# Six-axis robot arm with cable dress and loading tool

**Who needs it, and why**
- Small shops polish steel parts by hand at the wheel. Our dealers build them automatic cells and want one arm that comes ready to load the wheel.
- Dealers install and repair it. Their fitters must be able to change a motor without opening a greased gear.

**What it handles**
- Aluminium fixture blocks of about 0.45 kg: grip seats 82 mm apart, 38 wide and 14 deep, each with two 3.1 mm holes 30 mm apart.
- Loose stainless plates, 1.5 mm thick and up to 0.1 kg, lying flat. The arm must find where they lie.

**Targets**
- 4 kg at the tool flange; 900 mm from the base axis to the wrist centre.
- First three axes at 250°/s or more, wrist axes at 500°/s or more.
- Base turns at least ±150°.
- Repeats a position within 0.05 mm.
- 36 kg at most, with dress and tool.
- Links no wider than 220 mm over their covers (dress and tool apart).
- Single-phase 200 V; 1100 W of motors in all; IP40.

**Must fit**
- Pedestal: four M10 on a 150 mm square, two 6 mm dowels 110 mm apart on the square's front side.
- Tool flange: ISO 9409-1-31.5-4-M5.
- For the customer's own tools: nine wires to a 9-pin D-sub and four 4 mm air lines, near the wrist.

**Cables and hoses**
- The loading tool's lines can be changed without opening the arm, and behind the arm they stay within 800 mm of the base axis.
- Their supports bear a hand's 200 N.

**Volume and cost**
- 800 a year. Works cost up to €7,000, without controller.

**Our shop**
- Own machining, assembly and test. Suppliers for forging, extrusion, welding, sheet work, every kind of casting and moulding, printing, gear cutting, hardening, coating, electronics and cable sets.

---

## What 4 kg at 900 mm asks of each joint

I put the shoulder 100 mm ahead of the base axis and make the upper arm 400 mm and the forearm 402, which gives 902 mm with the arm straight. The flange lies 65 mm beyond the wrist centre, so the worst pose holds the load 867 mm from the shoulder: 4 × 9.81 × 0.867 = 34 N m. Links, dress and tool add about 70 N m by my mass estimate, so J2 must hold about 104 N m.

- **J2:** a 400 W motor gives 1.27 N m. Through a 52/40 belt, a 100:1 reducer and 70% efficiency that is 116 N m. The size 25 reducer allows 105 lasting and 157 peak. The next size down peaks at 82 and fails. A 150 W motor would give 44.
- **J1** carries no weight about its axis, but swings the whole arm. It takes the same motor, belt ratio and size of reducer.
- **J3:** the payload asks 4 × 9.81 × 0.467 = 18 N m, about 40 with forearm and tool by my mass estimate. 150 W through 125:1 gives 0.48 × 125 × 0.7 = 42.
- **J4 and J5:** 4 kg at 65 mm is 2.6 N m, and the loading tool adds about 1.8 by my mass estimate, against 6 and 5.4.
- **J6** gives 3.5 N m.

The motors add up to 2 × 400 + 150 + 3 × 50 = 1100 W. At 6000 rpm the ratios give 277, 288, 554, 556 and 753°/s for J2 to J6, and J1 equals J2. The brakes sit on the motors: J2's 1.3 N m holds 1.3 × 130 = 169 N m at the joint.

## Gears without play

A planetary gear with 3 arcminutes of play would let the flange wander 0.76 mm at 867 mm, fifteen times the target. Strain wave reducers have practically none, and a belt ahead of them has its errors divided by the reducer. J1 to J4 and J6 use units with their own crossed roller bearing. J5 uses a flat cup set, because the wrist barrel is only 60 mm long; two ball bearings carry that joint.

## A shoulder under 220 mm

The simple layout puts the J2 motor in line with its reducer. The hub is 110 mm wide and the motor 104 long behind its face: 214 mm before any wall or cover. So the motor lies inside the lower arm, beside the joint, and a belt on the left drives it. Wires cross on the right, through a hollow trunnion in a loose cheek. The elbow repeats this. Covers end 99 mm from the centre, so the links are 198 wide.

J5 and J6 motors lie across the forearm, one belt under each side cover. J6 goes on through a mitre pair in the wrist.

## Wires inside, tool lines outside

Motor wires, the nine customer wires and the four air tubes run inside: up a 26 mm sleeve in J1, in loops at J2 and J3, and through an 18 mm sleeve in J4. The J4 sleeve already holds a bundle of up to 13.6 mm. Four more hoses and two cables for the loading tool would fill it, and could not be changed from outside. They go in a 34.5 mm conduit.

The conduit is 1870 mm long, with 1220 in a free bow behind the arm. It slides through both elbow holders, so the wrist draws on the bow. A spring retractor would keep it tidier, but adds mass at the elbow, and the brief leaves 800 mm of room behind the arm.

At 200 N on the conduit's axis, the elbow bracket sees 23.5 N m at its screw row. Its net section is 29 × 5² / 6 = 121 mm³, so 194 MPa, against 235 for S235. At 4 mm it would see 304. The 4 mm wrist bracket comes to 204 MPa, and the 4 mm base bracket to about 68 in its cross plate for a straight pull. Sideways, half the 200 N on each 140 mm leg leaves about 7.9 N m at its narrow front: on 21 × 4² / 6 = 56 mm³ that is 141 MPa. In 3 mm sheet it would be about 250, over the yield. The screw holes leave 12 mm, which also sees about 247 unless the clamped heads relieve it; 5 mm sheet would make that 158.

## One pair of studs for J1

A fixed stud in the ring and a striker in the lower arm, both with 11 mm heads on a 69 mm radius, meet 2·asin(5.5/69) = 9° before half a turn. J1 therefore runs ±170°, with nearly a degree in hand. The shanks are 42CrMo4. In an overrun their aluminium seats should yield first, and must then be inspected; whether they arrest the arm is still to be worked out. J2 and J3 end on urethane-faced bolts, which should bear the drive's torque (157 N m on 47 mm is 3.3 kN at J2, still to be checked in the cheek) but do not arrest the arm from full speed. Before release, stronger stops must do that, for J3 also a removable one just past the dressed arm's +83°; they have to be sized from the arm's energy and tried by running an arm into them, and may cost heavier cheeks.

## Castings for 800 arms

The lower arm milled from solid would start as about 237 × 181 × 133 mm, or 15 kg of aluminium, mostly chips. Die casting suits these shapes poorly, with their deep cores, and eleven dies are hard to pay back on 800 a year. So the eleven housings are sand-cast in A356, with 1.1° of draft on most outer faces and about 2 mm of stock on machined ones. In iron they would weigh 2.7 times as much and break the 36 kg.

The upper arm is split into hub, waist and fork. Each has a simple core, at the price of two pinned joints.

The nine ABS covers come from six moulds, because each side cover fits left and right. Steel sleeves take the load of their M4 screws. Flat plates are laser-cut, round parts turned, and tool parts milled from plate.

## Holding blocks and lifting plates

A bought parallel gripper closes two fingers on the block's seats. Pins in the fingers enter its holes, so friction alone does not hold it. The plates are stainless, which a magnet may not hold. Three 13 mm suction cups at 0.8 bar below ambient pull 3 × 133 mm² × 0.08 = 32 N, against 1 N of plate. A camera with a ring light finds the work.

The block hangs 152 mm off the J6 axis. There 4 kg would ask 6.0 N m of J6's 3.5, so the 4 kg rating is for the flange only. The 0.45 kg block asks 0.7.

## Building and opening it

The J1 unit is built on its hub and lowered into the base. The lower arm follows, then the J2 hub, waist and fork, elbow, and forearm with its finished wrist. The harness is drawn in from the base, small plugs first. Covers, dress and tool come last. Every motor sits on a sliding plate outside the greased rooms, so a fitter takes off one or two covers (for J1, the base bracket and the rear panel), unscrews the plate and draws the motor out. The brake goes with the motor, so the arm must be propped first: reaching forward, with the forearm hung in a sling or laid on a stand. The manual must say so, as does a label on each of the J2 and J3 motor covers.

## Check against the brief

One need of this text is missed: nothing yet arrests J2 and J3 from full speed. The model has only the urethane-faced bolts there, and not the stronger stops.

- **4 kg at the flange:** to be tested. By estimated masses J2 holds 104 of its 105 N m and J3 about 40 of 42, which is too close to call met; weigh the first arm. Stretched and fully loaded, only about 53 N m is left to accelerate it.
- **900 mm reach:** met, 902 by the bare arm and 900.5 with the dress on. J3 then stops at +83°, 7° short of straight, where two links of 400 mm would miss by 1.5 mm. With the forearm at 402 it is 100 + 802 × cos 3.5° = 900.5. The 2 mm cost J2 and J3 about 0.2 N m each, with some 10 kg of wrist, tool and load beyond the neck: 10 × 9.81 × 0.002. Moving the shoulder forward instead would cost them nothing, but would crowd the J2 motor and the cheek's screws in the lower arm.
- **Speeds:** met, 277°/s at the slowest of J1 to J3 against 250, and 554 at the slowest wrist axis against 500.
- **Base turn:** met, ±170° against ±150°.
- **Repeat within 0.05 mm:** to be tested.
- **36 kg:** 32.7 by estimate, too near to call met before it is weighed.
- **220 mm width:** met, 198.
- **200 V, 1100 W:** met by the motors; the controller must take single phase.
- **IP40:** missed as drawn: open M4 accessory threads in the lower and upper arm let a 1 mm wire in. They need plugs, then a test.
- **Pedestal, customer socket and air:** met, by four 11 mm holes 150 apart, two 6 mm ones 110 apart, nine pins and four fittings.
- **Flange:** threads, 20 mm pilot and pin met. Missed on the outside, which is 60 mm across where the standard has 40, so a tool that centres there does not fit. For such tools an aluminium disc, 40 mm across and 6 thick, is to come in the box; it isn't in the model yet, and the buyer must approve it. It centres in the 20 mm pilot, and the tool's screws and pin, 6 mm longer, go through it. Its 20 g count toward their 4 kg.
- **Blocks and plates:** suction met, 32 N against 1, and so is the fit, by fingers 37 wide and 13 deep with 3 mm pins 30 apart; finding the work is to be tested.
- **Motor change:** met, as seals part every motor from the grease.
- **Tool lines:** changeable from outside, met. The bow should reach no more than about 730 mm behind the base axis, against 800; to be tested.
- **200 N on the supports:** met by calculation for the elbow and wrist brackets, with 204 MPa at most against 235, but open at the base bracket's holes; the wrist clamp's grip is to be tested, and a pull round the tool axis turns J6 before it reaches 200 N.
- **€7,000:** not costed; it needs quotes before release. Sand castings, shared cover moulds and one motor and reducer size for J1 and J2 serve it.

These stay open:
- The controller stops J3 at +83° while the elbow bracket is fitted; no buffer guards that end until its new stop is in. A bracket bent down toward the bow would land on the upper arm at about +84°, and no stop can arrest the arm within one degree. So the bracket is flat, which clears the upper arm to about +93°. That asks up to 13 mm more of the conduit, and the longer forearm 2, for which the conduit has 20 mm extra; its slack is still to be tried.
- The wrist clamp meets the fork at about ±112° of J5, the suction head at about −106°, and the conduit's end holder, when J6 turns it to the inside of the bend, at about 78°. The controller needs all three as limits; the model still allows ±135°.
- In the arm's furthest pose the conduit leaves about 107 mm for the wrist, so J4 and J6 must not be wound up there, nor J5 bent right to its end. With the arm leaning right back the bow may touch the floor. Nor may the upper arm be laid on the base holder, with J1 near ±170° and J2 beyond about −90°.
- Over J4 the wires twist 200° in 310 mm, or 645° a metre, and over J1 170° in 320, or 531. I would prefer 500; they need a life test, and longer runs if they fail it.

design.py (build123d, millimetres) builds the pieces and their assembly, and ends with product, the parts list, where each made piece names the folder of its shop programs. Its other words: bodies: what moves as one, the first standing still; joins: how the copies of a body hold; joints: a tree, each at 0 in the pose drawn; couples: gears, screws, belts and cables; cables: drawn only; order: each copy with the way it comes from, and how far; show: about six seconds of the product at work; stands: false if it is held, hung or bolted down; mounted: what a wall, door or bench holds; yearly: how many are made in a year; spec: the ratings, loads, sizes and flows of such a product; drives: what moves each axis; tools: tool points with their payload; harnesses: wires and cables with their ends, holds and runs, cut to length. Part 1 of 5:

FILE: design.py
"""Six-axis arm, 4 kg and 900 mm, with a dress pack and a loading tool for a polishing cell."""
import math
from functools import cache, partial
from typing import NamedTuple

from build123d import *


# ---------------------------------------------------------------- axes
SHOULDER_X, SHOULDER_Z = 100, 320
UPPER_ARM, FOREARM, WRIST = 400, 402, 65  # the dressed arm stops 7 degrees short of straight, and still reaches 900
TOOL_TURN = 30
ELBOW_Z = SHOULDER_Z + UPPER_ARM
WRIST_X = SHOULDER_X + FOREARM
J2_RANGE, J3_RANGE = (-160, 65), (-51, 225)
J3_DOWN, J3_UP = J3_RANGE
OVERTRAVEL = 2

# ---------------------------------------------------------------- shop sizes
DRAFT = math.tan(math.radians(1.1))
STOCK, SKIM = 2, 1.5  # on cast faces that are machined, and on small seats
LEAD_IN = 0.4
COVER_WALL, COVER_ROUND = 2.2, 1.2  # a moulded wall, and the radius inside its corners
FLAT = 0.5  # depth of a set screw's flat
# A bearing is pressed on the ring that turns under its load. The other ring slides, so that each drive comes apart;
# it is bonded with retaining compound only where it alone locates a shaft, and lies in the open.
# The outer J2 and J3 bearings go on when no anvil can back their shafts, so both their rings are bonded.
PRESS, K5, H7 = 0.01, 0.005, 0.015  # a bearing's seat under its ring (N6), its journal over it (k5), and a hub's bore over its size
SLIP, BOND, WARM_PRESS = 0.01, 0.02, 0.0007  # the play of a ring that slides, of one that is bonded, and the grip, in diameters, of an aluminium pulley that runs up to 60 K warmer
PLAIN_WASHER, HEAVY_WASHER, M4_NUT = (4.3, 9, 0.8), (4.3, 12, 1.6), (4, 7, 3.2)
LIMITER_BORE, LIMITER_D = 4.3, 6  # the split steel sleeve that bears an M4 cover screw's load
MARK_W, MARK_DEPTH = 3.4, 1.2  # the grooves that line up at a joint's zero
PITCH = {2.5: 0.45, 3: 0.5, 4: 0.7, 5: 0.8, 6: 1, 8: 1.25}
CLEAR = {2.5: 2.9, 3: 3.4, 4: 4.5, 5: 5.5, 6: 6.6, 8: 9}
CAP_HEAD = {2.5: (4.5, 2), 3: (5.5, 2.5), 4: (7, 3), 5: (8.5, 4), 6: (10, 5), 8: (13, 6)}  # ISO 4762: head, key
BUTTON_HEAD = {3: (5.7, 2), 4: (7.6, 2.5), 5: (9.5, 3), 8: (14, 5)}  # ISO 7380: head, key
BEARINGS = {"686": (6, 13, 5), "626": (6, 19, 6), "698": (8, 19, 6), "6800": (10, 19, 5), "6901": (12, 24, 6), "6804": (20, 32, 7), "6805": (25, 37, 7),
            "6806": (30, 42, 7), "6807": (35, 47, 7), "6808": (40, 52, 7), "6810": (50, 65, 7)}
UP = (Align.CENTER, Align.CENTER, Align.MIN)
DOWN = (Align.CENTER, Align.CENTER, Align.MAX)
CENTRE = [(0, 0)]


# ---------------------------------------------------------------- patterns and outlines
def polar(radius, angle, centre=(0, 0)):
    return centre[0] + radius * math.cos(math.radians(angle)), centre[1] + radius * math.sin(math.radians(angle))


def bolt_circle(d, count, centre=(0, 0)):
    return [polar(d / 2, 360 * (k + 0.5) / count, centre) for k in range(count)]


def turned(spots, angle, centre=(0, 0)):
    """Spots or corners turned about the origin, then moved to centre."""
    return [(*polar(b, angle + 90, polar(a, angle, centre)), *rest) for a, b, *rest in spots]


def both(half):
    """Spots or corners, and their mirror images across the first axis."""
    return [*half, *((a, -b, *rest) for a, b, *rest in half[::-1] if b)]


def either(half):
    """Spots or corners, and their mirror images across the second axis."""
    return [*half, *((-a, b, *rest) for a, b, *rest in half[::-1] if a)]


def mirrored(outline):
    """Spots or an outline, seen from the other side."""
    return [(a, -b, *rest) for a, b, *rest in outline[::-1]]


def rounded(corners):
    """An outline from corners (a, b, radius), anticlockwise. An outline lists the circles that it wraps; a hollow one has a negative radius."""
    circles = []
    for before, (a, b, r), after in zip(corners[-1:] + corners[:-1], corners, corners[1:] + corners[:1]):
        come, go = math.atan2(b - before[1], a - before[0]), math.atan2(after[1] - b, after[0] - a)
        turn = (go - come + math.pi) % (2 * math.pi) - math.pi
        r = math.copysign(r, turn)
        circle = (*polar(r / math.cos(turn / 2), math.degrees(come + turn / 2) + 90, (a, b)), r)
        if all(math.dist(circle, other) > 1e-6 for other in circles):
            circles.append(circle)
    return circles


def oblong(a0, a1, b0, b1, r=0):
    return rounded([(a0, b0, r), (a1, b0, r), (a1, b1, r), (a0, b1, r)])


def wire(outline, inset=0):
    """The lines and arcs of an outline."""
    if len(outline) == 1:
        return Wire.make_circle(outline[0][2] - inset, Plane((*outline[0][:2], 0)))
    pairs = list(zip(outline, outline[1:] + outline[:1]))
    normals = [math.degrees(math.atan2(q[1] - p[1], q[0] - p[0]) - math.acos((p[2] - q[2]) / math.dist(p[:2], q[:2]))) for p, q in pairs]
    edges = []
    for (p, q), start, end in zip(pairs, normals[-1:] + normals[:-1], normals):
        r = p[2] - inset
        sweep = (end - start) % 360 if p[2] > 0 else -((start - end) % 360)
        if r:
            edges.append(Edge.make_three_point_arc(*(polar(r, start + sweep * f, p) for f in (0, 0.5, 1))))
        edges.append(Edge.make_line(polar(r, end, p), polar(q[2] - inset, end, q)))
    return Wire(edges)


class Side(NamedTuple):
    """A face of a piece. Spots on it are the piece's other two coordinates."""
    plane: Plane
    sign: int

    @property
    def way(self):
        return self.plane.z_dir * self.sign

    def lifted(self, height):
        return Side(self.plane.offset(height * self.sign), self.sign)

    def at(self, spot):
        return self.plane.from_local_coords((*spot[:2], 0))

    def frame(self, spot=(0, 0), heading=0):
        return Location(Plane(self.at(spot), self.at(polar(1, heading)) - self.plane.origin, self.way))


def side(way, level):
    plane = {"X": Plane.YZ.offset(level), "Y": Plane.XZ.offset(-level), "Z": Plane.XY.offset(level)}[way[1]]
    return Side(plane, 1 if way in ("+X", "-Y", "+Z") else -1)


def prism(axis, outline, *levels):
    """A solid along an axis through levels; (level, inset) draws the outline in, for draft or a bevel."""
    levels = [v if isinstance(v, tuple) else (v, 0) for v in levels]
    wires = [side("+" + axis, level).plane * wire(outline, inset) for level, inset in levels]
    if len(levels) == 2 and levels[0][1] == levels[1][1]:
        return Solid.extrude(Face(wires[0]), side("+" + axis, 0).way * (levels[1][0] - levels[0][0]))
    return Solid.make_loft(wires, ruled=True)


def drafted(axis, outline, start, end, parting=None, inset=0, slope=DRAFT):
    """A prism that narrows from its parting, which is its start unless given."""
    levels = (start, end) if parting is None else (start, parting, end)
    return prism(axis, outline, *((v, inset + slope * abs(v - levels[-2])) for v in levels))


def eased(solid, axis, radius, ends=(0, -1)):
    """A prism with the edges of its ends rounded."""
    faces = solid.faces().filter_by(getattr(Axis, axis)).sort_by(getattr(Axis, axis))
    return solid.fillet(radius, [edge for end in ends for edge in faces[end].edges()])


def faceted(facets, wall=0):
    """The solid behind all facets (point, outward direction), each set back by wall."""
    solid = Solid.make_box(1000, 1000, 1000, Plane((-500, -500, -500)))
    for point, out in facets:
        solid = solid.split(Plane(point, z_dir=out).offset(-wall), Keep.BOTTOM)
    return solid


def paired(facets):
    return [*facets, *(((x, -y, z), (i, -j, k)) for (x, y, z), (i, j, k) in facets if j)]


def revolved(profile, frame=Location()):
    """A solid of revolution from (radius, height) corners."""
    return frame * Solid.revolve(Face(Wire.make_polygon([(r, 0, z) for r, z in profile])), 360, Axis.Z)


# ---------------------------------------------------------------- machined features
class Cut(NamedTuple):
    """Holes run down from their side by depth. Spot faces, bores, seats, spigots, pockets and faces have their floor on it and clear depth above."""
    kind: str
    name: str
    side: Side
    spots: list  # of a pocket or face: its outline
    size: float  # diameter or thread; of a spigot: its own and the cleared diameter; of a pocket or face: the cutter
    depth: float


drill, tap, ream, spot_face, bore, seat, spigot, pocket, face = (partial(Cut, kind) for kind in ("drill", "tap", "ream", "spot", "bore", "seat", "spigot", "pocket", "face"))
POINT = math.tan(math.radians(20))  # of a 140 degree drill


def press_seat(bearing):
    return BEARINGS[bearing][1] - PRESS


def journal(d):
    return d + K5


def slip_seat(bearing):
    return BEARINGS[bearing][1] + SLIP


def bond_seat(bearing):
    return BEARINGS[bearing][1] + BOND


def tap_through(name, on, spots, m, wall):
    return tap(name, on, spots, m, wall + 2.2 * PITCH[m])


def earth_land(on, spot):
    """A bare seat and a thread for a ring lug."""
    return [spot_face("earth land", on, [spot], 12, 3), tap("earth screw", on, [spot], 4, 8.5)]


def zero_mark(on, radius, angle, length, centre=(0, 0)):
    """A groove along a round face, milled from its end."""
    r = MARK_W / 2
    return pocket("zero mark", on.lifted(-length), [(*polar(radius + r - MARK_DEPTH + out, angle, centre), r) for out in (0, 3)], 3, length)


def pilot(cut):
    """Diameter and full depth of the drill that makes or starts a hole."""
    if cut.kind == "tap":
        return round(cut.size - PITCH[cut.size], 2), cut.depth + 2 * PITCH[cut.size]
    return (cut.size - 0.2, cut.depth + 1) if cut.kind == "ream" else (cut.size, cut.depth)


def removed(cut):
    if cut.kind in ("pocket", "face"):
        return [Solid.extrude(Face(cut.side.plane * wire(cut.spots)), cut.side.way * cut.depth)]
    if cut.kind == "spigot":
        inner, outer = (d / 2 for d in cut.size)
        profile = [(inner, 0), (outer, 0), (outer, cut.depth), (inner, cut.depth)]
    elif cut.kind in ("spot", "bore", "seat"):
        r = cut.size / 2
        mouth = [(r, cut.depth - LEAD_IN), (r + LEAD_IN, cut.depth)] if cut.kind == "seat" else [(r, cut.depth)]
        profile = [(0, 0), (r, 0), *mouth, (0, cut.depth)]
    else:
        r, (d, deep) = cut.size / 2, pilot(cut)
        below = [] if cut.kind == "drill" else [(d / 2, -cut.depth), (d / 2, -deep)]
        profile = [(0, 0), (r, 0), (r, -cut.depth), *below, (0, -deep - POINT * d / 2)]
    return [revolved(profile, cut.side.frame(spot)) for spot in cut.spots]


def machine(cuts):
    """Takes the features out of the part that is being built."""
    for cut in cuts:
        add(removed(cut), mode=Mode.SUBTRACT)


class Turning(NamedTuple):
    """A turned piece from z = start: its outside and its bore as (diameter, z where that ends)."""
    start: float
    outside: list
    inside: list = ()
    cuts: list = ()

    def line(self, inner=False):
        """One side of the section, with its outward corners chamfered."""
        steps, sign = (self.inside, -1) if inner else (self.outside, 1)
        if not steps:
            return [(0, self.start), (0, self.outside[-1][1])]
        points, low, c = [], self.start, 0.3
        for k, (d, high) in enumerate(steps):
            first, last = k == 0 or sign * (d - steps[k - 1][0]) > 0, k == len(steps) - 1 or sign * (d - steps[k + 1][0]) > 0
            points += [(d / 2 - sign * c, low), (d / 2, low + c)] if first else [(d / 2, low)]
            points += [(d / 2, high - c), (d / 2 - sign * c, high)] if last else [(d / 2, high)]
            low = high
        return points


def turned_piece(sizes):
    with BuildPart() as piece:
        with BuildSketch(Plane.XZ):
            Polygon(*sizes.line(), *sizes.line(inner=True)[::-1], align=None)
        revolve(axis=Axis.Z)
        machine(sizes.cuts)
    return piece.part


class Block(NamedTuple):
    """A piece milled from plate: its outline between two levels along an axis."""
    axis: str
    outline: list
    low: float
    high: float
    cuts: list


def milled_piece(sizes):
    with BuildPart() as piece:
        add(prism(sizes.axis, sizes.outline, sizes.low, sizes.high))
        machine(sizes.cuts)
    return piece.part


class Sheet(NamedTuple):
    """A laser-cut piece: its outline, the outlines of its windows, and holes that are tapped afterwards."""
    thickness: float
    outline: list
    windows: list
    cuts: list = ()


def rounds(spots, d):
    return [[(a, b, d / 2)] for a, b in spots]


def slots(spots, d, travel):
    return [[(a - travel / 2, b, d / 2), (a + travel / 2, b, d / 2)] for a, b in spots]


def sheet_piece(sizes):
    with BuildPart() as piece:
        extrude(Face(wire(sizes.outline), [wire(window) for window in sizes.windows]), amount=sizes.thickness, dir=(0, 0, 1))
        machine(sizes.cuts)
    return piece.part


BEND_K = 0.38


def allowance(angle, t):
    """Flat length of a bend whose inside radius is one thickness."""
    return math.radians(abs(angle)) * t * (1 + BEND_K)


def bent_piece(sizes, bends, cuts=()):
    """The flat folded up along lines across x, and then drilled. bends: (x where the bend begins, angle); the flange lies beyond it, seen from x = 0."""
    flat, t = sheet_piece(sizes), sizes.thickness
    with BuildPart() as piece:
        add(flat)
        for x, angle in bends:
            way = math.copysign(1, x)
            root, hinge = Plane((x, 0, 0), z_dir=(way, 0, 0)), Axis((x, 0, 2 * t), (0, -way, 0))
            split(bisect_by=root, keep=Keep.BOTTOM)
            add(Solid.revolve(piece.faces().sort_by(Axis(root.origin, root.z_dir))[-1], angle, hinge))
            flange = flat.solid().split(root.offset(allowance(angle, t)), Keep.TOP)
            add(flange.translate((-way * allowance(angle, t), 0, 0)).rotate(hinge, angle))
        machine(cuts)
    return piece.part


def cast_piece(skin, room, cuts):
    with BuildPart() as piece:
        add(skin)
        if room:
            add(room, mode=Mode.SUBTRACT)
        machine(cuts)
    return piece.part


def cover_form(outer, inner, screws, m, floor):
    """Outside and inside of a moulded cover on z = 0, with a notch for each screw (a, b, the way the notch opens).
    Under a raised notch a boss runs down to the casting, bored for a compression limiter."""
    r, raised = CAP_HEAD[m][0] / 2 + 0.6, floor > COVER_WALL
    with BuildPart() as skin:
        add(outer)
        for a, b, way in screws:
            add(drafted("Z", [(a, b, r), (*polar(20, way, (a, b)), r)], floor, 40, slope=-DRAFT), mode=Mode.SUBTRACT)
            add(drafted("Z", [(a, b, LIMITER_D / 2)], floor, 0, slope=-0.55 * DRAFT) if raised else drafted("Z", [(a, b, CLEAR[m] / 2)], 0, floor + 1, slope=-DRAFT), mode=Mode.SUBTRACT)
    with BuildPart() as room:
        add(inner)
        for a, b, way in screws:
            for radius, start in [(r, floor - COVER_WALL), (LIMITER_D / 2, -1)] if raised else [(r, -1)]:
                add(drafted("Z", [(a, b, radius + COVER_WALL), (*polar(20, way, (a, b)), radius + COVER_WALL)], start, 40, slope=-DRAFT), mode=Mode.SUBTRACT)
    return skin.part, room.part


def moulded_piece(form):
    skin, room = form
    with BuildPart() as piece:
        add(skin)
        add(room, mode=Mode.SUBTRACT)
    return piece.part


# ---------------------------------------------------------------- drives: all sizes in this section
class Reducer(NamedTuple):
    """An open strain wave unit. The circular spline's face is z = 0, the flexspline's flange z = length."""
    size: int
    ratio: int
    od: float
    length: float
    spline_d: float
    spline_w: float
    pitch_d: float
    opening: float
    m: float
    flange_holes: list
    spline_holes: list
    o_ring: tuple
    flange_ring: tuple
    grams: int

    @property
    def heads(self):  # where the flange screws bear
        return self.spline_w + 1


SIZE_25 = Reducer(25, 100, 110, 34, 85, 10, 64, 60, 4, bolt_circle(102, 12), bolt_circle(77, 16), (67, 1.5), (62, 1), 1400)
SIZE_20 = Reducer(20, 100, 90, 29, 70, 8.5, 51, 48, 3, bolt_circle(84, 12), bolt_circle(62, 16), (54, 1), (50, 1), 810)
SIZE_17 = Reducer(17, 50, 80, 26.5, 60, 6.5, 44, 41, 3, bolt_circle(74, 12), [s for s in bolt_circle(54, 16) if abs(s[1]) > 10], (47, 1), (43, 1), 600)
SIZE_11 = Reducer(11, 50, 54, 15, 40, 4.5, 28, 16, 2.5, bolt_circle(48, 8), bolt_circle(35, 8), (30, 0.6), (22, 1), 150)
# J5 has a flat cup set of size 14, without a bearing of its own. Its circular spline's face is z = 0, and the cup's boss ends at z = CUP_SET_L.
CUP_SET_RATIO, CUP_SET_OD, CUP_SET_L, CUP_SET_W, CUP_SET_PITCH_D, CUP_SET_BOSS = 80, 50, 12, 4.5, 35.6, 24
CUP_SET_FLOOR, CUP_SET_HUB, CUP_SET_SCREW = 9.5, 11.8, 7.2
CUP_SET_SPLINE_HOLES, CUP_SET_BOSS_HOLES = bolt_circle(44, 6), bolt_circle(18.5, 9)


class Motor(NamedTuple):
    """An AC servo motor. Its flange face is z = 0, its shaft points up and its sockets toward +y."""
    watts: int
    torque: float
    brake_torque: float
    square: float
    pcd: float
    m: float
    flange: float
    pilot: float
    shaft_d: float
    shaft: float
    stator: float
    brake: float
    encoder: float
    grams: int

    @property
    def holes(self):
        return bolt_circle(self.pcd, 4)

    @property
    def power_socket(self):
        return 0, self.square / 2 - 1, -self.stator - self.brake / 2

    @property
    def signal_socket(self):
        return 0, self.square / 2 - 1, -self.stator - self.brake - 4


MOTOR_400 = Motor(400, 1.27, 1.3, 60, 70, 4, 8, 50, 14, 25, 58, 24, 22, 1700)
MOTOR_150 = Motor(150, 0.48, 0.5, 40, 46, 3, 5, 30, 8, 24, 58, 18, 20, 800)
MOTOR_50 = Motor(50, 0.16, 0.2, 40, 46, 3, 5, 30, 8, 18, 32, 18, 20, 480)


class Belt(NamedTuple):
    """A belt stage. The joint's pulley is at the origin, the motor's along x."""
    pitch: float
    width: float
    teeth: int
    joint_teeth: int
    motor_teeth: int

    def radius(self, teeth):
        return teeth * self.pitch / (2 * math.pi)

    def tip(self, teeth):
        return self.radius(teeth) - BELT_LAND * self.pitch

    @property
    def ratio(self):
        return self.joint_teeth / self.motor_teeth

    @property
    def centres(self):
        free = self.pitch * (self.teeth - (self.joint_teeth + self.motor_teeth) / 2)
        return (free + math.sqrt(free ** 2 - 8 * self.radius(self.joint_teeth - self.motor_teeth) ** 2)) / 4

    @property
    def leave(self):  # the angle on both pulleys at which the upper run touches them
        return math.degrees(math.acos(self.radius(self.joint_teeth - self.motor_teeth) / self.centres))

    @property
    def run(self):
        return self.centres * math.sin(math.radians(self.leave))


J1_BELT, J2_BELT, J3_BELT = Belt(3, 12, 108, 52, 40), Belt(3, 12, 120, 52, 40), Belt(3, 9, 137, 40, 32)
J4_BELT, J5_BELT, J6_BELT = Belt(2, 6, 111, 65, 50), Belt(2, 4, 178, 32, 40), Belt(2, 4, 128, 30, 32)
BELT_LAND, BELT_BACK, BELT_TOOTH = 0.127, 0.27, 0.38  # in pitches; land and back from the pitch line, the tooth from the land
GROOVE_MOUTH, GROOVE_FLOOR, GROOVE_DEPTH = 0.68, 0.4, BELT_TOOTH + 0.04  # of a pulley, in pitches
MITRE_MODULE, MITRE_TEETH, MITRE_BACK, MITRE_HUB, MITRE_SCREW = 0.8, 20, 17.5, 14, 14
WRIST_SHAFT = 6


def o_ring_groove(ring, level):
    """Squeezes the cord by a fifth; in the section that is being drawn."""
    add(Face(wire(turned(oblong(-0.7 * ring[1], 0.7 * ring[1], -0.8 * ring[1], 0.8 * ring[1]), 0, (sum(ring) / 2, level)))), mode=Mode.SUBTRACT)


def make_circular_spline(unit):
    """With the inner ring of the crossed roller bearing."""
    r, teeth, race = unit.spline_d / 2, unit.pitch_d / 2 + 0.5, (unit.spline_w + unit.length) / 2 - 1
    with BuildPart() as spline:
        with BuildSketch(Plane.XZ):
            Polygon((teeth, 0), (r - LEAD_IN, 0), (r, LEAD_IN), (r, race - 2), (r + 2, race), (r, race + 2), (r, unit.length - 3), (teeth + 1, unit.length - 3),
                    (teeth + 1, unit.heads), (teeth, unit.heads), align=None)
            o_ring_groove(unit.o_ring, 0)
        revolve(axis=Axis.Z)
        with Locations(*unit.spline_holes):
            Cylinder(unit.m / 2, 0.55 * unit.length, align=UP, mode=Mode.SUBTRACT)
    return spline.part


def make_flexspline(unit):
    """With the outer ring of the crossed roller bearing."""
    r, inner, cup, race, top = unit.od / 2, unit.spline_d / 2 + 0.05, unit.pitch_d / 2, (unit.spline_w + unit.length) / 2 - 1, unit.length
    with BuildPart() as spline:
        with BuildSketch(Plane.XZ):
            Polygon((inner, unit.heads), (r, unit.heads), (r, top - LEAD_IN), (r - LEAD_IN, top), (unit.opening / 2, top), (unit.opening / 2, top - 2), (cup - 0.5, top - 2),
                    (cup - 0.5, 1.5), (cup + 0.3, 1.5), (cup + 0.3, top - 2), (inner, top - 2), (inner, race + 2), (inner + 2, race), (inner, race - 2), align=None)
            o_ring_groove(unit.flange_ring, top)
        revolve(axis=Axis.Z)
        with Locations(*unit.flange_holes):
            Hole(CLEAR[unit.m] / 2)
    return spline.part


def wave_screw(unit, m):
    """Height of the set screws in the wave generator's hub."""
    return unit.heads + m / 2 + 1


def wave_top(unit, m):
    return unit.heads + m + 2


def cross_holes(height, m, length):
    """Two set screw holes at right angles, in the part that is being built."""
    for way in ((1, 0, 0), (0, -1, 0)):
        add(Solid.make_cylinder(m / 2, length, Plane((0, 0, height), z_dir=way)), mode=Mode.SUBTRACT)


def make_wave_generator(unit, shaft, m):
    with BuildPart() as cam:
        with Locations((0, 0, 1.5)):
            Cylinder(unit.pitch_d / 2 - 0.55, unit.heads - 1.5, align=UP)
            Cylinder(shaft / 2 + m + 2, wave_top(unit, m) - 1.5, align=UP)
        Hole((shaft + H7) / 2)
        cross_holes(wave_screw(unit, m), m, unit.pitch_d)
    return cam.part


def make_cup_set_spline():
    with BuildPart() as spline:
        Cylinder(CUP_SET_OD / 2, CUP_SET_W, align=UP)
        chamfer(spline.edges().sort_by(Axis.Z)[0], LEAD_IN)
        Hole(CUP_SET_PITCH_D / 2 + 0.5)
        with Locations(*CUP_SET_SPLINE_HOLES):
            Hole(CLEAR[3] / 2)
    return spline.part


def make_cup_set_flexspline():
    r, boss, opening, diaphragm = CUP_SET_PITCH_D / 2, CUP_SET_BOSS / 2, 5.5, CUP_SET_FLOOR + 0.6
    with BuildPart() as cup:
        with BuildSketch(Plane.XZ):
            Polygon((r - 0.4, 0.5), (r + 0.3, 0.5), (r + 0.3, diaphragm), (boss, diaphragm), (boss, CUP_SET_L), (opening, CUP_SET_L), (opening, CUP_SET_FLOOR), (r - 0.4, CUP_SET_FLOOR), align=None)
        revolve(axis=Axis.Z)
        with Locations(*CUP_SET_BOSS_HOLES):
            Hole(CLEAR[3] / 2)
    return cup.part


def make_cup_set_wave_generator():
    with BuildPart() as cam:
        with Locations((0, 0, 0.5)):
            Cylinder(CUP_SET_PITCH_D / 2 - 0.45, CUP_SET_W, align=UP)
            Cylinder(CUP_SET_HUB / 2, CUP_SET_FLOOR - 0.8, align=UP)
        Hole((WRIST_SHAFT + H7) / 2)
        cross_holes(CUP_SET_SCREW, 3, CUP_SET_HUB)
    return cam.part


def motor_section(motor):
    """The case is square, with its corners hollowed for the flange screws."""
    with BuildSketch() as section:
        Rectangle(motor.square, motor.square)
        chamfer(section.vertices(), 0.18 * motor.square)
        with Locations(*motor.holes):
            Circle(CAP_HEAD[motor.m][0] / 2 + 0.6, mode=Mode.SUBTRACT)
    return section.sketch


def make_stator(motor):
    with BuildPart() as case:
        with BuildSketch():
            RectangleRounded(motor.square, motor.square, 4)
            with Locations(*motor.holes):
                Circle(CLEAR[motor.m] / 2, mode=Mode.SUBTRACT)
        extrude(amount=-motor.flange)
        extrude(motor_section(motor), amount=-motor.stator)
        Cylinder(motor.pilot / 2, 2.5, align=UP)
        with Locations((0, 0, -motor.flange)):
            Cylinder(0.27 * motor.square + 0.3, motor.stator - motor.flange - 4, align=DOWN, mode=Mode.SUBTRACT)
        Hole(motor.shaft_d / 2 + 0.05)
    return case.part


def make_rotor(motor):
    with BuildPart() as rotor:
        with Locations((0, 0, motor.shaft)):
            Cylinder(motor.shaft_d / 2, motor.shaft + motor.stator + motor.brake + 6, align=DOWN)
        chamfer(rotor.edges().filter_by(GeomType.CIRCLE), LEAD_IN)
        with Locations((0, 0, -motor.flange - 0.3)):  # magnets
            Cylinder(0.27 * motor.square, motor.stator - motor.flange - 4.6, align=DOWN)
        with Locations((0, 0, -motor.stator - 0.3)):  # friction disc
            Cylinder(0.25 * motor.square, 3, align=DOWN)
        with Locations((0, 0, -motor.stator - motor.brake - 3)):  # code disc
            Cylinder(0.22 * motor.square, 1, align=DOWN)
        with Locations((motor.shaft_d / 2, 0, 3)):
            Box(2 * FLAT, motor.shaft_d, motor.shaft, align=UP, mode=Mode.SUBTRACT)
    return rotor.part


def motor_socket(motor, at, length):
    """A recess with a shrouded header in it, in the part that is being built."""
    x, y, z = at
    add(prism("Y", oblong(-20, 20, z - length / 2, z + length / 2), y - 5, y + 5), mode=Mode.SUBTRACT)
    add(prism("Y", oblong(-8, 8, z - 3.5, z + 3.5), y - 6, y))


def make_brake(motor):
    with BuildPart() as brake:
        extrude(Pos(0, 0, -motor.stator) * motor_section(motor), amount=-motor.brake)
        with Locations((0, 0, -motor.stator)):
            Cylinder(0.25 * motor.square + 0.5, 3.6, align=DOWN, mode=Mode.SUBTRACT)
            Cylinder(motor.shaft_d / 2 + 0.5, motor.brake, align=DOWN, mode=Mode.SUBTRACT)
        motor_socket(motor, motor.power_socket, 11)
    return brake.part


def make_encoder(motor):
    with BuildPart() as encoder:
        with Locations((0, 0, -motor.stator - motor.brake)):
            Cylinder(motor.square / 2 - 1.5, motor.encoder, align=DOWN)
            fillet(encoder.edges().sort_by(Axis.Z)[0], 3)
            Cylinder(0.22 * motor.square + 1, 8, align=DOWN, mode=Mode.SUBTRACT)
        motor_socket(motor, motor.signal_socket, 9)
    return encoder.part


def make_belt(belt):
    r1, r2, p = belt.radius(belt.joint_teeth), belt.radius(belt.motor_teeth), belt.pitch
    wrap = 2 * r2 * math.radians(belt.leave)

    def point(s, h):  # s along the pitch line from where it leaves the joint's pulley, h outside it
        if s < belt.run:
            return polar(s, belt.leave - 90, polar(r1 + h, belt.leave))
        if s < belt.run + wrap:
            return polar(r2 + h, belt.leave - math.degrees((s - belt.run) / r2), (belt.centres, 0))
        s -= 2 * belt.run + wrap
        return polar(-s, 90 - belt.leave, polar(r1 + h, -belt.leave)) if s < 0 else polar(r1 + h, -belt.leave - math.degrees(s / r1))

    tooth = [(-0.3, 0), (-0.15, BELT_TOOTH), (0.15, BELT_TOOTH), (0.3, 0)]
    inside = Wire.make_polygon([point((k + 0.5 + u) * p, -(BELT_LAND + h) * p) for k in range(belt.teeth) for u, h in tooth])
    with BuildPart() as band:
        extrude(Pos(0, 0, -belt.width / 2) * Face(wire([(0, 0, r1), (belt.centres, 0, r2)], -BELT_BACK * p), [inside]), amount=belt.width, dir=(0, 0, 1))
    return band.part


def tooth_corners(belt, on_motor):
    """Of a pulley in mesh with its belt."""
    teeth, p = belt.motor_teeth if on_motor else belt.joint_teeth, belt.pitch
    first = belt.leave + 360 / teeth * (0.5 + on_motor * belt.run / p)
    groove = either([(-GROOVE_MOUTH / 2, 0), (-GROOVE_FLOOR / 2, GROOVE_DEPTH)])
    return [polar(belt.tip(teeth) - h * p, first + 360 / teeth * (k + u)) for k in range(teeth) for u, h in groove]


def toothed(belt, on_motor):
    return Face(Wire.make_polygon(tooth_corners(belt, on_motor)))


def make_pulley(belt, on_motor, shaft, m):
    """With two set screws through the teeth. Only the motor's is flanged, so the belt slides onto the joint's."""
    r, half = belt.tip(belt.motor_teeth if on_motor else belt.joint_teeth), belt.width / 2 + 0.5
    with BuildPart() as pulley:
        extrude(toothed(belt, on_motor), amount=half, both=True)
        with Locations((0, 0, half), (0, 0, -half - 1)):
            Cylinder(r + (0.8 if on_motor else -0.5) * belt.pitch, 1, align=UP)
        Hole((shaft + H7) / 2)
        cross_holes(0, m, 2 * r)
    return pulley.part


def hub_pulley_sizes(belt, shaft, m, bearing, hub):
    """The pulley of a hollow joint is turned from toothed bar. Its hub lies under the roots and holds the input shaft's second bearing; seat, bore and tips are cut in one chucking."""
    (_, od, width), r, half = BEARINGS[bearing], belt.tip(belt.joint_teeth), belt.width / 2 + 0.5
    return Turning(-half - 2 - width, [(hub, -half), (2 * r, half), (hub, half + 1)], [(od * (1 - WARM_PRESS), -half - 2), (od - 3, -half - 1), (shaft + H7, half + 1)],
                   [tap_through("set screws", on, CENTRE, m, r - shaft / 2) for on in (side("+X", r), side("-Y", -r))])


def hub_pulley(belt, sizes):
    with BuildPart() as pulley:
        add(turned_piece(sizes))
        extrude(toothed(belt, False), amount=-sizes.start, both=True, mode=Mode.INTERSECT)
    return pulley.part


J1_PULLEY_BORE, J1_PULLEY_M, J4_PULLEY_BORE, J4_PULLEY_M = 36, 5, 25, 3
J1_PULLEY, J4_PULLEY = hub_pulley_sizes(J1_BELT, J1_PULLEY_BORE, J1_PULLEY_M, "6806", 46), hub_pulley_sizes(J4_BELT, J4_PULLEY_BORE, J4_PULLEY_M, "6804", 38)


def make_j1_pulley():
    return hub_pulley(J1_BELT, J1_PULLEY)


def make_j4_pulley():
    return hub_pulley(J4_BELT, J4_PULLEY)


def make_mitre_gear(first):
    """The cones' apex is the origin and the hub points up."""
    r, m = MITRE_MODULE * MITRE_TEETH / 2, MITRE_MODULE
    flank = [(-1.25, 0.31), (-0.5, 0.275), (0, 0.225), (0.5, 0.16), (1, 0.085)]  # height in modules, half thickness in pitches
    tooth = [(h, -w) for h, w in flank] + flank[::-1]
    heel = [polar(r * (r + h * m / math.sqrt(2)) / (r - h * m / math.sqrt(2)), first + 360 / MITRE_TEETH * (k + w)) for k in range(MITRE_TEETH) for h, w in tooth]
    with BuildPart() as gear:
        add(Solid.make_loft([Wire.make_polygon([(x * f, y * f, r * f) for x, y in heel]) for f in (0.68, 0.93)], ruled=True))
        with Locations((0, 0, 0.93 * r)):
            Cylinder(MITRE_HUB / 2 - 0.8, 3, align=UP)
        with Locations((0, 0, MITRE_BACK)):
            Cylinder(MITRE_HUB / 2, 8, align=DOWN)
        Cylinder((WRIST_SHAFT + H7) / 2, MITRE_BACK, align=UP, mode=Mode.SUBTRACT)
        cross_holes(MITRE_SCREW, 3, MITRE_HUB)
    return gear.part


def flat(d, height, length):
    return pocket("set screw flat", side("+X", d / 2 - FLAT), oblong(-10, 10, height - length / 2, height + length / 2, 2.5), 4, 1)


def motor_plate(motor, t, outline, screws, tapped=False):
    windows = rounds(CENTRE, motor.pilot + 0.3) + ([] if tapped else slots(screws, CLEAR[4], 3))
    holes = [tap_through("motor screws", side("+Z", t), motor.holes, motor.m, t)] + tapped * [tap_through("locking screws", side("+Z", t), screws, 4, t)]
    return Sheet(t, outline, windows, holes)


J1_PLATE_SCREWS, J2_PLATE_SCREWS = [(-20, 40), (-20, -40), (20, -40)], [(-9, 37), (-9, -37), (38, 0)]
J4_PLATE_SCREWS, SMALL_PLATE_SCREWS = both([(5, 29)]), [(14, 27), (-14, -27)]
PLUG_NOTCH = oblong(15, 31, -7, 7, 3)  # beside a small motor's window, with x the way its sockets look: the motor goes in with its plugs on
J1_MOTOR_PLATE = motor_plate(MOTOR_400, 4, oblong(-31, 31, -45, 45, 4), J1_PLATE_SCREWS, tapped=True)
J2_MOTOR_PLATE = motor_plate(MOTOR_400, 4, rounded(both([(45.5, 7, 4), (29, 30, 4), (2, 30, 4), (-3, 42.5, 4), (-16, 42.5, 4), (-30, 29, 4)])), J2_PLATE_SCREWS)
J4_MOTOR_PLATE = motor_plate(MOTOR_50, 4, rounded(both([(21, 21, 3), (11, 34.5, 3), (-2, 34.5, 3), (-2, 21, 2), (-21, 21, 3)])), J4_PLATE_SCREWS, tapped=True)
SMALL_PLATE_HALF, SMALL_SLIDE_HALF = [(21, -21, 3), (21, 32, 5), (7, 32, 3), (-2, 21, 3)], [(23, -22, 4), (23, 33, 5), (5, 33, 4), (-4, 22, 2)]
SMALL_MOTOR_PLATE = motor_plate(MOTOR_50, 3, rounded(SMALL_PLATE_HALF + turned(SMALL_PLATE_HALF, 180)), SMALL_PLATE_SCREWS)
SMALL_SLIDE = rounded(SMALL_SLIDE_HALF + turned(SMALL_SLIDE_HALF, 180))


def make_j1_motor_plate():
    return sheet_piece(J1_MOTOR_PLATE)


def make_j2_motor_plate():
    return sheet_piece(J2_MOTOR_PLATE)


def make_j4_motor_plate():
    return sheet_piece(J4_MOTOR_PLATE)


def make_small_motor_plate():
    return sheet_piece(SMALL_MOTOR_PLATE)


TIE_T, TIE_BENDS = 1.5, [(7, 90)]


def tie_plate(height):
    """An angle on one screw, with a slot under its top edge for the cable tie."""
    tip = TIE_BENDS[0][0] + allowance(90, TIE_T) + height - 2 * TIE_T
    return Sheet(TIE_T, rounded(both([(tip, 6, 2), (-6, 6, 4)])), [*rounds(CENTRE, CLEAR[4]), oblong(tip - 14, tip - 11, -3, 3, 1)])


SHORT_TIE, LONG_TIE = 28, 60.5
SHORT_TIE_PLATE, LONG_TIE_PLATE = tie_plate(SHORT_TIE), tie_plate(LONG_TIE)


def make_short_tie_plate():
    return bent_piece(SHORT_TIE_PLATE, TIE_BENDS)


def make_long_tie_plate():
    return bent_piece(LONG_TIE_PLATE, TIE_BENDS)


# ---------------------------------------------------------------- standard parts
def hex_socket(top, key, depth):
    add(prism("Z", [(*polar(key / math.sqrt(3), 60 * k), 0) for k in range(6)], top - depth, top), mode=Mode.SUBTRACT)


@cache
def make_screw(standard, m, length):
    d, key = (CAP_HEAD if standard == "ISO4762" else BUTTON_HEAD)[m]
    height = m if standard == "ISO4762" else 0.55 * m
    crown = [(d / 2, 0.9 * m), (0.45 * d, m)] if standard == "ISO4762" else [(d / 2, 0.15 * height), (0.45 * d, 0.4 * height), (0.22 * d, height)]
    with BuildPart() as screw:
        with BuildSketch(Plane.XZ):
            Polygon((0, -length), (0.38 * m, -length), (m / 2, 0.12 * m - length), (m / 2, 0), (d / 2, 0), *crown, (0, height), align=None)
        revolve(axis=Axis.Z)
        hex_socket(height, key, 0.55 * height)
    return screw.part


@cache
def make_set_screw(m, length):
    with BuildPart() as screw:
        Cylinder(m / 2, length, align=DOWN)
        chamfer(screw.edges().sort_by(Axis.Z)[0], 0.12 * m)
        hex_socket(0, m / 2, 0.4 * length)
    return screw.part


@cache
def make_ring(inside, outside, height):
    with BuildPart() as ring:
        Cylinder(outside / 2, height, align=UP)
        Hole(inside / 2)
    return ring.part


@cache
def make_limiter(length):
    """It springs against its hole."""
    with BuildPart() as sleeve:
        add(make_ring(LIMITER_BORE, LIMITER_D + 0.08, length))
        with Locations((LIMITER_D / 2, 0)):
            Box(LIMITER_D / 2, 0.3, length, align=UP, mode=Mode.SUBTRACT)
    return sleeve.part


@cache
def make_bearing_ring(number, outer):
    """Of a deep groove bearing that is sealed on both sides."""
    d, od, width = BEARINGS[number]
    r, race, ball, middle = (od if outer else d) / 2, d / 2 + 0.16 * (od - d) + 0.05 * outer, min(1, 0.05 * d), width / 2
    with BuildPart() as ring:
        with BuildSketch(Plane.XZ):
            Polygon((r, 0), (race, 0), (race, middle - ball), (race + ball, middle), (race, middle + ball), (race, width), (r, width), align=None)
        revolve(axis=Axis.Z)
    return ring.part


def make_shaft_seal(d, od, width):
    """Its rubber jacket is 0.2 over the bore."""
    with BuildPart() as seal:
        with BuildSketch(Plane.XZ):
            Polygon((d / 2 + 0.6, 0), (od / 2 + 0.1, 0), (od / 2 + 0.1, width), (od / 2 - 1.5, width), (od / 2 - 1.5, 1.5), (d / 2 + 1.8, 1.5), (d / 2 + 1.8, width - 1),
                    (d / 2, width - 1), (d / 2, width - 2), align=None)
        revolve(axis=Axis.Z)
    return seal.part


def make_o_ring(d, cord):
    with BuildPart() as ring:
        Torus((d + cord) / 2, cord / 2)
    return ring.part


def make_stepped(start, *steps, hole=0, edge=0.4):
    """A bought round part from z = start, as (diameter, z where that ends), with its top edge rounded."""
    with BuildPart() as piece:
        for d, end in steps:
            with Locations((0, 0, start)):
                Cylinder(d / 2, end - start, align=UP)
            start = end
        fillet(piece.edges().sort_by(Axis.Z)[-1], edge)
        if hole:
            Hole(hole / 2)
    return piece.part


# ---------------------------------------------------------------- base
COLUMN_D, COLUMN_TOP, COLUMN_WALL = 160, 168, 7
FOOT, FOOT_TOP, FOOT_SEAT = 180, 19, 15
FOOT_HOLES = both([(75, 75), (-75, 75)])
BOX_END, BOX_HALF, BOX_SHOULDER = -168, 64, 116
SKIRT_HALF, SKIRT_TOP = 68, 62
BOX_ROOF = [(BOX_END - STOCK, 152), (-92, 166), (-30, 166)]  # x, height
PAD_Y, PAD_Z = 77, 154
PAD_HOLES = either([(37.5, PAD_Z)])
RING_TOP, RING_PILOT = 186.5, 124
RING_SCREWS, RING_SCREW_SEAT = bolt_circle(136, 8), 180
ARM1_BOTTOM, J1_HUB_T = 196.5, 11
J1_SEAT = ARM1_BOTTOM - J1_HUB_T - SIZE_25.length
RING_BOTTOM, SEAL_FLANGE_T, SEAL_FLANGE_PILOT = J1_SEAT - 10, 8, 60
SEAL_FLANGE_SCREWS = bolt_circle(94, 4)
J1_BELT_Z, J1_MOTOR_Z, LEDGE_Z, SLEEVE_END = 124.5, 112, 99, 101
J1_LOCKS = turned(J1_PLATE_SCREWS, 180, (-J1_BELT.centres, 0))
HUB_SCREWS = both([(33, 19), (-14, 35), (-33, 19)])
# Two tempered studs end J1 one degree past its range. Their fitted shanks outlast their seats, which yield and take up a crash from full speed.
J1_STRIKER, J1_STOP = (polar(69, 42 + angle) for angle in (0, 180))
STUD_D, STUD_HEAD_D, STUD_HEAD_H, STOP_SHANK, STRIKER_SHANK = 12.5, 11, 9, RING_TOP - COLUMN_TOP, 26
BOTTOM_OUTLINE, BOTTOM_SEAT = [(0, 0, 77), (-126, 46, 13), (-126, -46, 13)], 5
BOTTOM_SCREWS = both([(62, 36), (-10, 71), (-130, 51)])
BASE_TIE, BASE_RIM = (-44, -29), 13  # on a lug of the bottom rim
PANEL_SCREWS = either([(56, 20), (56, 100), (43, 140)])
PANEL_T = 2
BASE_DSUB_AT, EARTH_AT = (-25, 123), (36, 104)
SOCKET_PLATE_AT, SOCKET_PLATE_D, SOCKET_PLATE_SCREWS, SOCKETS = (13, 55), 92, bolt_circle(83, 4), either([(20, 0)])
SOCKET_D, SOCKET_FLAT, SOCKET_THREAD, SOCKET_BACK = 25, 11.5, 8, 7  # M25 x 1.5 with a flat against turning
BASE_EARTH = side("-X", BOX_END + 16 + SKIM), (-37, 104.8)  # on the end of a ledge
HATCH_AT, HATCH_SCREWS = (21, 123), either([(24, 0)])
BASE_AIR = [(-41, 43 + 15 * k) for k in range(4)]
DSUB_LOCKS, LOCK_D, LOCK_PITCH = either([(12.5, 0)]), 2.85, 0.635  # IEC 60807-3, shell E, with 4-40 UNC screw locks
DSUB_PINS = [(2.77 * (k - 2), 1.42) for k in range(5)] + [(2.77 * (k - 1.5), -1.42) for k in range(4)]


def base_box(wall, floor, start=BOX_ROOF[0][0]):
    skirt = [(SKIRT_HALF - 1.3 * wall, floor), (SKIRT_HALF - 1.3 * wall, SKIRT_TOP - 4), (BOX_HALF - wall, SKIRT_TOP)]
    sections = [[(max(x, start), y, z) for y, z in either([*skirt, (BOX_HALF - wall, BOX_SHOULDER), (48 - wall / 2, top - 1 - wall), (0, top - wall)])] for x, top in BOX_ROOF]
    return Solid.make_loft([Wire.make_polygon(section) for section in sections], ruled=True)


@cache
def base_skin():
    half = FOOT / 2
    with BuildPart() as skin:
        add(prism("Z", rounded(both([(half + 1, 0, 0), (half - 1, half, 12), (1 - half, half, 12), (-half - 1, 0, 0)])), -STOCK, FOOT_TOP))
        add(faceted(paired([((0, 0, FOOT_TOP - 0.2), (0, DRAFT, 1))])), mode=Mode.INTERSECT)
        r = COLUMN_D / 2
        add(revolved([(0, 0), (r + 4, 0), (r + 4, FOOT_TOP - 3), (r, FOOT_TOP + 3), (r, COLUMN_TOP + STOCK), (0, COLUMN_TOP + STOCK)]))
        add(base_box(0, -STOCK))
        add(drafted("Y", oblong(-47, 47, PAD_Z - 10.5, PAD_Z + 10.5, 5), -PAD_Y - 4, PAD_Y + 4, 0))
    return skin.part


@cache
def base_room():
    r, flange = COLUMN_D / 2 - COLUMN_WALL, BASE_RIM
    with BuildPart() as room:
        add(base_box(COLUMN_WALL, flange, BOX_END + 12))
        add(prism("Z", [(0, 0, COLUMN_D / 2 - 2)], 146, COLUMN_TOP), mode=Mode.SUBTRACT)
        add(revolved([(0, flange), (r, flange), (r, 134), (RING_PILOT / 2 - STOCK, 145), (RING_PILOT / 2 - STOCK, COLUMN_TOP + 5), (0, COLUMN_TOP + 5)]))
        for y0, y1 in ((32, 62), (-62, -32)):  # ledges under the motor plate
            add(prism("Z", oblong(BOX_END + 6, -58, y0, y1, 3), LEDGE_Z - SKIM, J1_MOTOR_Z + SKIM), mode=Mode.SUBTRACT)
        for slot in slots(J1_LOCKS, 6, 5):
            add(prism("Z", slot, LEDGE_Z - 3, J1_MOTOR_Z + 3))
        add(prism("Z", BOTTOM_OUTLINE, (-5, 11), (flange + 1, 11)))
        add(prism("Z", [(*BASE_TIE, 8), (BASE_TIE[0], -BOX_HALF, 14)], BOTTOM_SEAT - STOCK, flange), mode=Mode.SUBTRACT)
        add(prism("X", rounded(either([(49, flange, 5), (49, 124, 5), (22, 145, 5)])), BOX_END - 5, BOX_END + 16))
    return room.part


BASE_CUTS = [
    face("mounting face", side("-Z", 0), oblong(BOX_END - 5, 95, -95, 95), 63, STOCK),
    pocket("cover recess", side("-Z", BOTTOM_SEAT), [(a, b, r + 0.5) for a, b, r in BOTTOM_OUTLINE], 20, BOTTOM_SEAT),
    tap_through("cover screws and tie plate", side("-Z", BOTTOM_SEAT), [*BOTTOM_SCREWS, BASE_TIE], 4, 8),
    drill("floor bolts", side("-Z", 0), FOOT_HOLES, 11, FOOT_TOP + 1),
    ream("locating holes", side("-Z", 0), both([(75, 55)]), 6, FOOT_TOP + 1),
    spot_face("motor lock seats", side("-Z", LEDGE_Z), J1_LOCKS, 14, 2),
    face("ring seat", side("+Z", COLUMN_TOP), oblong(-82, 82, -82, 82), 63, STOCK),
    seat("ring pilot", side("+Z", 138), CENTRE, RING_PILOT, COLUMN_TOP - 138),
    tap("ring screws", side("+Z", COLUMN_TOP), RING_SCREWS, 6, 15),
    spot_face("bolt seats", side("+Z", FOOT_SEAT), FOOT_HOLES, 21, SKIRT_TOP - FOOT_SEAT),  # the flutes run the skirt's whole height
    face("panel seat", side("-X", BOX_END), oblong(-70, 70, -2, 156), 63, STOCK),
    pocket("motor slide", side("-X", -57), either([(45, J1_MOTOR_Z + 9.5, 9.5)]), 18, -57 - BOX_END),
    tap("panel screws", side("-X", BOX_END), PANEL_SCREWS, 4, 8),
    *earth_land(*BASE_EARTH),
    *(cut for on in (side("+Y", PAD_Y), side("-Y", -PAD_Y)) for cut in (
        pocket("side pad", on, oblong(-60, 60, PAD_Z - 11, PAD_Z + 16, 11), 20, 4), tap("pad screws", on, PAD_HOLES, 8, 16), ream("pad pin", on, [(0, PAD_Z)], 6, 5)))]


def make_base():
    return cast_piece(base_skin(), base_room(), BASE_CUTS)


def dsub_cutout(at):
    return [turned(oblong(-9, 9, -5, 5, 2), 0, at), *rounds(turned(DSUB_LOCKS, 0, at), 3.2)]


BOTTOM_COVER = Sheet(2, BOTTOM_OUTLINE, rounds(BOTTOM_SCREWS, CLEAR[4]))

CONNECTOR_PLATE = Sheet(PANEL_T, rounded(either([(62, 4, 3), (62, 116, 3), (47, 149, 3)])),
                        rounds([*PANEL_SCREWS, EARTH_AT], CLEAR[4]) + rounds([SOCKET_PLATE_AT], 73) + rounds(BASE_AIR, 8.4) + dsub_cutout(BASE_DSUB_AT) + [turned(oblong(-19, 19, -8, 8, 3), 0, HATCH_AT)],
                        [tap_through("hatch and socket plate", side("+Z", PANEL_T), turned(HATCH_SCREWS, 0, HATCH_AT) + turned(SOCKET_PLATE_SCREWS, 0, SOCKET_PLATE_AT), 3, PANEL_T)])
SOCKET_HOLE = [(0, 0, SOCKET_D / 2 + 0.15), *both([(SOCKET_FLAT - 0.35, -4.9, 0.5)])]
SOCKET_PLATE = Sheet(PANEL_T, [(0, 0, SOCKET_PLATE_D / 2)], rounds(SOCKET_PLATE_SCREWS, CLEAR[3]) + [turned(SOCKET_HOLE, 90, spot) for spot in SOCKETS])
HATCH = Sheet(1.5, oblong(-28, 28, -12, 12, 3), rounds(HATCH_SCREWS, CLEAR[3]))
J1_RING = Turning(RING_BOTTOM, [(RING_PILOT - 0.1, COLUMN_TOP), (COLUMN_D, RING_TOP)],
                  [(SEAL_FLANGE_PILOT + 2.4, RING_BOTTOM + 2), (SEAL_FLANGE_PILOT, J1_SEAT), (SIZE_25.spline_d, J1_SEAT + 3), (116, RING_TOP)], [
    spot_face("sunk heads", side("+Z", RING_SCREW_SEAT), RING_SCREWS, 11, RING_TOP - RING_SCREW_SEAT),
    drill("ring screws", side("+Z", RING_SCREW_SEAT), RING_SCREWS, CLEAR[6], 13),
    ream("stop", side("+Z", RING_TOP), [J1_STOP], STUD_D, STOP_SHANK + 1),
    tap("accessory hole", side("+Z", RING_TOP), [(68, 0)], 4, 8),
    spot_face("spline screw heads", side("-Z", J1_SEAT - 5), SIZE_25.spline_holes, 8, 5),
    drill("spline screws", side("-Z", J1_SEAT - 5), SIZE_25.spline_holes, CLEAR[4], 6),
    tap("seal flange screws", side("-Z", RING_BOTTOM), SEAL_FLANGE_SCREWS, 4, 8.5)])
J1_SEAL = (40, 52, 7)
J1_SEAL_FLANGE = Turning(RING_BOTTOM - SEAL_FLANGE_T, [(104, RING_BOTTOM), (SEAL_FLANGE_PILOT - 0.04, RING_BOTTOM + 8)], [(43, RING_BOTTOM + 1), (J1_SEAL[1], RING_BOTTOM + 8)],
                         [drill("flange screws", side("-Z", RING_BOTTOM - SEAL_FLANGE_T), SEAL_FLANGE_SCREWS, CLEAR[4], SEAL_FLANGE_T + 1)])
J1_BEARING_Z, HUB_PILOT, SLEEVE_SEAT = 175, 44, ARM1_BOTTOM + 3
SLEEVE_FLANGE_T, J1_SLEEVE_SCREWS = 3, bolt_circle(37, 6)  # a sleeve carries its input shaft's second bearing: a bore centres it, and a screwed flange holds it square
J1_HUB = Turning(J1_BEARING_Z, [(SIZE_25.opening - 0.04, ARM1_BOTTOM - J1_HUB_T), (114, ARM1_BOTTOM), (HUB_PILOT - 0.04, SLEEVE_SEAT)],
                 [(slip_seat("6807"), J1_BEARING_Z + 7), (43, J1_BEARING_Z + 8), (30, SLEEVE_SEAT)], [
    tap_through("flexspline screws", side("+Z", ARM1_BOTTOM), SIZE_25.flange_holes, 4, J1_HUB_T),
    tap_through("arm screws", side("+Z", ARM1_BOTTOM), HUB_SCREWS, 6, J1_HUB_T),
    tap("sleeve screws", side("+Z", SLEEVE_SEAT), J1_SLEEVE_SCREWS, 3, 8)])
J1_SLEEVE = Turning(SLEEVE_END, [(30 - SLIP, SLEEVE_SEAT), (HUB_PILOT - 0.5, SLEEVE_SEAT + SLEEVE_FLANGE_T)], [(26, SLEEVE_SEAT + SLEEVE_FLANGE_T)],
                    [drill("screws", side("+Z", SLEEVE_SEAT + SLEEVE_FLANGE_T), J1_SLEEVE_SCREWS, CLEAR[3], SLEEVE_FLANGE_T + 1)])
J1_COLLAR = Turning(SLEEVE_END, [(42, SLEEVE_END + 7), (33.5, SLEEVE_END + 8)], [(30, SLEEVE_END + 8)],
                    [tap_through("set screw", side("+X", 21), [(0, SLEEVE_END + 3.5)], 4, 6.5)])
# Input shafts are measured from the face of their circular spline.
J1_SHAFT = Turning(-34, [(J1_PULLEY_BORE, -19.5), (40, wave_top(SIZE_25, 5)), (44, 22), (38, J1_BEARING_Z - J1_SEAT), (journal(35), J1_BEARING_Z - J1_SEAT + 7)], [(31, J1_BEARING_Z - J1_SEAT + 7)],
                   [flat(J1_PULLEY_BORE, J1_BELT_Z - J1_SEAT, 7), flat(40, wave_screw(SIZE_25, 5), 6)])
STOP_STUD, STRIKER_STUD = (Turning(-shank, [(STUD_D - 0.03, 0), (STUD_HEAD_D, STUD_HEAD_H)]) for shank in (STOP_SHANK, STRIKER_SHANK))


def make_bottom_cover():
    return sheet_piece(BOTTOM_COVER)


def make_connector_plate():
    return sheet_piece(CONNECTOR_PLATE)


def make_socket_plate():
    return sheet_piece(SOCKET_PLATE)


def make_hatch():
    return sheet_piece(HATCH)


def make_j1_ring():
    return turned_piece(J1_RING)


def make_j1_seal_flange():
    return turned_piece(J1_SEAL_FLANGE)


def make_j1_hub():
    return turned_piece(J1_HUB)


def make_j1_sleeve():
    return turned_piece(J1_SLEEVE)


def make_j1_collar():
    return turned_piece(J1_COLLAR)


def make_j1_stop():
    return turned_piece(STOP_STUD)


def make_j1_striker():
    return turned_piece(STRIKER_STUD)


def make_j1_shaft():
    return turned_piece(J1_SHAFT)


# ---------------------------------------------------------------- arm 1, measured from J1 on the floor
ARM1_HALF, CHEEK_Y, COVER_Y, CHEEK_RIM = 56, 77, 99, 4.5
CHEEK_FLOOR, PLATE_FLOOR, CHEEK_EARTH, EARTH_BOSS = 68, 62, side("-Y", -65), 5.5
J2_AT, LOBE_AT, J2_LOBE_R, LOWER_LOBE_R = (SHOULDER_X, SHOULDER_Z), (11, 248), 57, 51
LOBE_SPAN = math.dist(J2_AT, LOBE_AT)
LOBE_WAY = math.degrees(math.atan2(LOBE_AT[1] - J2_AT[1], LOBE_AT[0] - J2_AT[0]))
LOBES = [(0, 0, J2_LOBE_R), (63, -78, -36), (LOBE_SPAN, 0, LOWER_LOBE_R), (63, 78, -36)]  # about J2, with x toward the motor
LOBE_SCREWS = [(0, 50, 90), (0, -50, -90), (119, 44, 85), (119, -44, -85)]
ARM1_PROFILE = [(-80, ARM1_BOTTOM - 4, 3), (61, ARM1_BOTTOM - 4, 3), (61, 263, 8), (52, 277, 8), (20, 298, 30), (-1, 303.5, 8), (-80, 303.5, 3)]
ARM1_FLOOR = 205
MARK_RECESS_X, MARK_RECESS_HALF, MARK_RECESS_H = 57, 11, 33  # in the front of arm 1, round the zero mark of J1
ARM1_CORNERS = paired([((-60, ARM1_HALF, 0), (-31, 20, 0))])
SPLIT_ANGLE = 35
SPLIT = Side(Plane(Pos(-5, 0, 303) * Rot(0, -SPLIT_ANGLE, 0)), 1)  # the top cover's seat
TOP_SCREWS, TOP_FLOOR = [(-26, 47, 90), (-26, -47, -90), (-82, 0, 180)], 5
J2_SEAT, J2_BELT_Y = 59, 85.5
J2_MOTOR_AT = polar(J2_BELT.centres, LOBE_WAY, J2_AT)
ARM1_PLATE_SCREWS = both([(76, 9), (84, 30), (102, 36)])  # about J2
ARM1_PLATE_PINS = [(126, 28)]
ARM1_WINDOW = [(127, -20.5, 19), (137, -8, 19)]
ARM1_PLATE_TIE, ARM1_PLATE_EARTH = (62, 12), (112, 19)
CELLS, CELL_D, CELL_L, CELL_FLOOR = [(-37, -37.5), (-54, -37), (-47.5, -21), (-64.5, -23)], 14.5, 33.5, 203
CELL_BLOCK, CELL_SCREWS, CELL_WASHER = 222, [(-45.3, -31.3), (-55.4, -27.1)], (3.2, 10, 3)  # each washer laps three cells
ARM1_ACCESSORY_HOLES = [(-48, 213), (-48, 253)]
BOARD_AT, BOARD_SIZE, BOARD_HOLES, POST = (-52, 14), (28, 44), [(9.5, -17.5), (-9.5, 17.5)], 20
CELL_SOCKETS, ENCODER_SOCKET = [(-4, 7.5 * k - 13) for k in range(len(CELLS))], (9.5, 4)  # on the board
POSTS, ARM1_TIE = turned(BOARD_HOLES, 0, BOARD_AT), (-21, 21)
J2_STOP, J3_STOP = (47, 45, 7), (39, 90, 4.5)  # radius, angle and height of the buffer on the right cheek
STOP_M, STOP_D = 8, 14


def on_arm1(spots):
    return turned(spots, LOBE_WAY, J2_AT)


def plain(screws):
    return [screw[:2] for screw in screws]


def stop_groove(stop, travel, cheek):
    """The arc in which a cheek's buffer runs."""
    (radius, angle, height), r = stop, STOP_D / 2 + 0.5
    first, last = (polar(radius + 0.1, angle - end) for end in (travel[1] + OVERTRAVEL, travel[0] - OVERTRAVEL))
    return pocket("stop groove", side("-Y", height + 0.5 - cheek), [(*first, r), (0, 0, radius + r), (*last, r), (0, 0, r - radius)], 10, height)


def dish(outline, bosses, floor, top, rim=CHEEK_RIM):
    """The hollow of a cheek, less its bosses (a, b, radius)."""
    with BuildPart() as hollow:
        add(eased(drafted("Y", outline, top, floor, inset=rim, slope=2 * DRAFT), "Y", 2, [-(floor > top)]))
        for boss in bosses:
            add(drafted("Y", [boss], top, floor, slope=-2 * DRAFT), mode=Mode.SUBTRACT)
    return hollow.part


@cache
def arm1_skin():
    with BuildPart() as skin:
        add(drafted("Y", rounded(ARM1_PROFILE), ARM1_HALF, -ARM1_HALF - STOCK))
        add(faceted([*ARM1_CORNERS, (SPLIT.lifted(1.5).plane.origin, SPLIT.way)]), mode=Mode.INTERSECT)
        add(drafted("Y", on_arm1(LOBES), ARM1_HALF, CHEEK_Y + STOCK))
        add(dish(on_arm1(LOBES), on_arm1([(0, 0, 21), *((a, b, 5) for a, b, _ in LOBE_SCREWS)]), CHEEK_FLOOR + SKIM, CHEEK_Y + STOCK), mode=Mode.SUBTRACT)
    return skin.part


J2_MOTOR_WINDOW = turned(oblong(-33, 33, -31.5, 31.5, 6), LOBE_WAY, J2_MOTOR_AT)
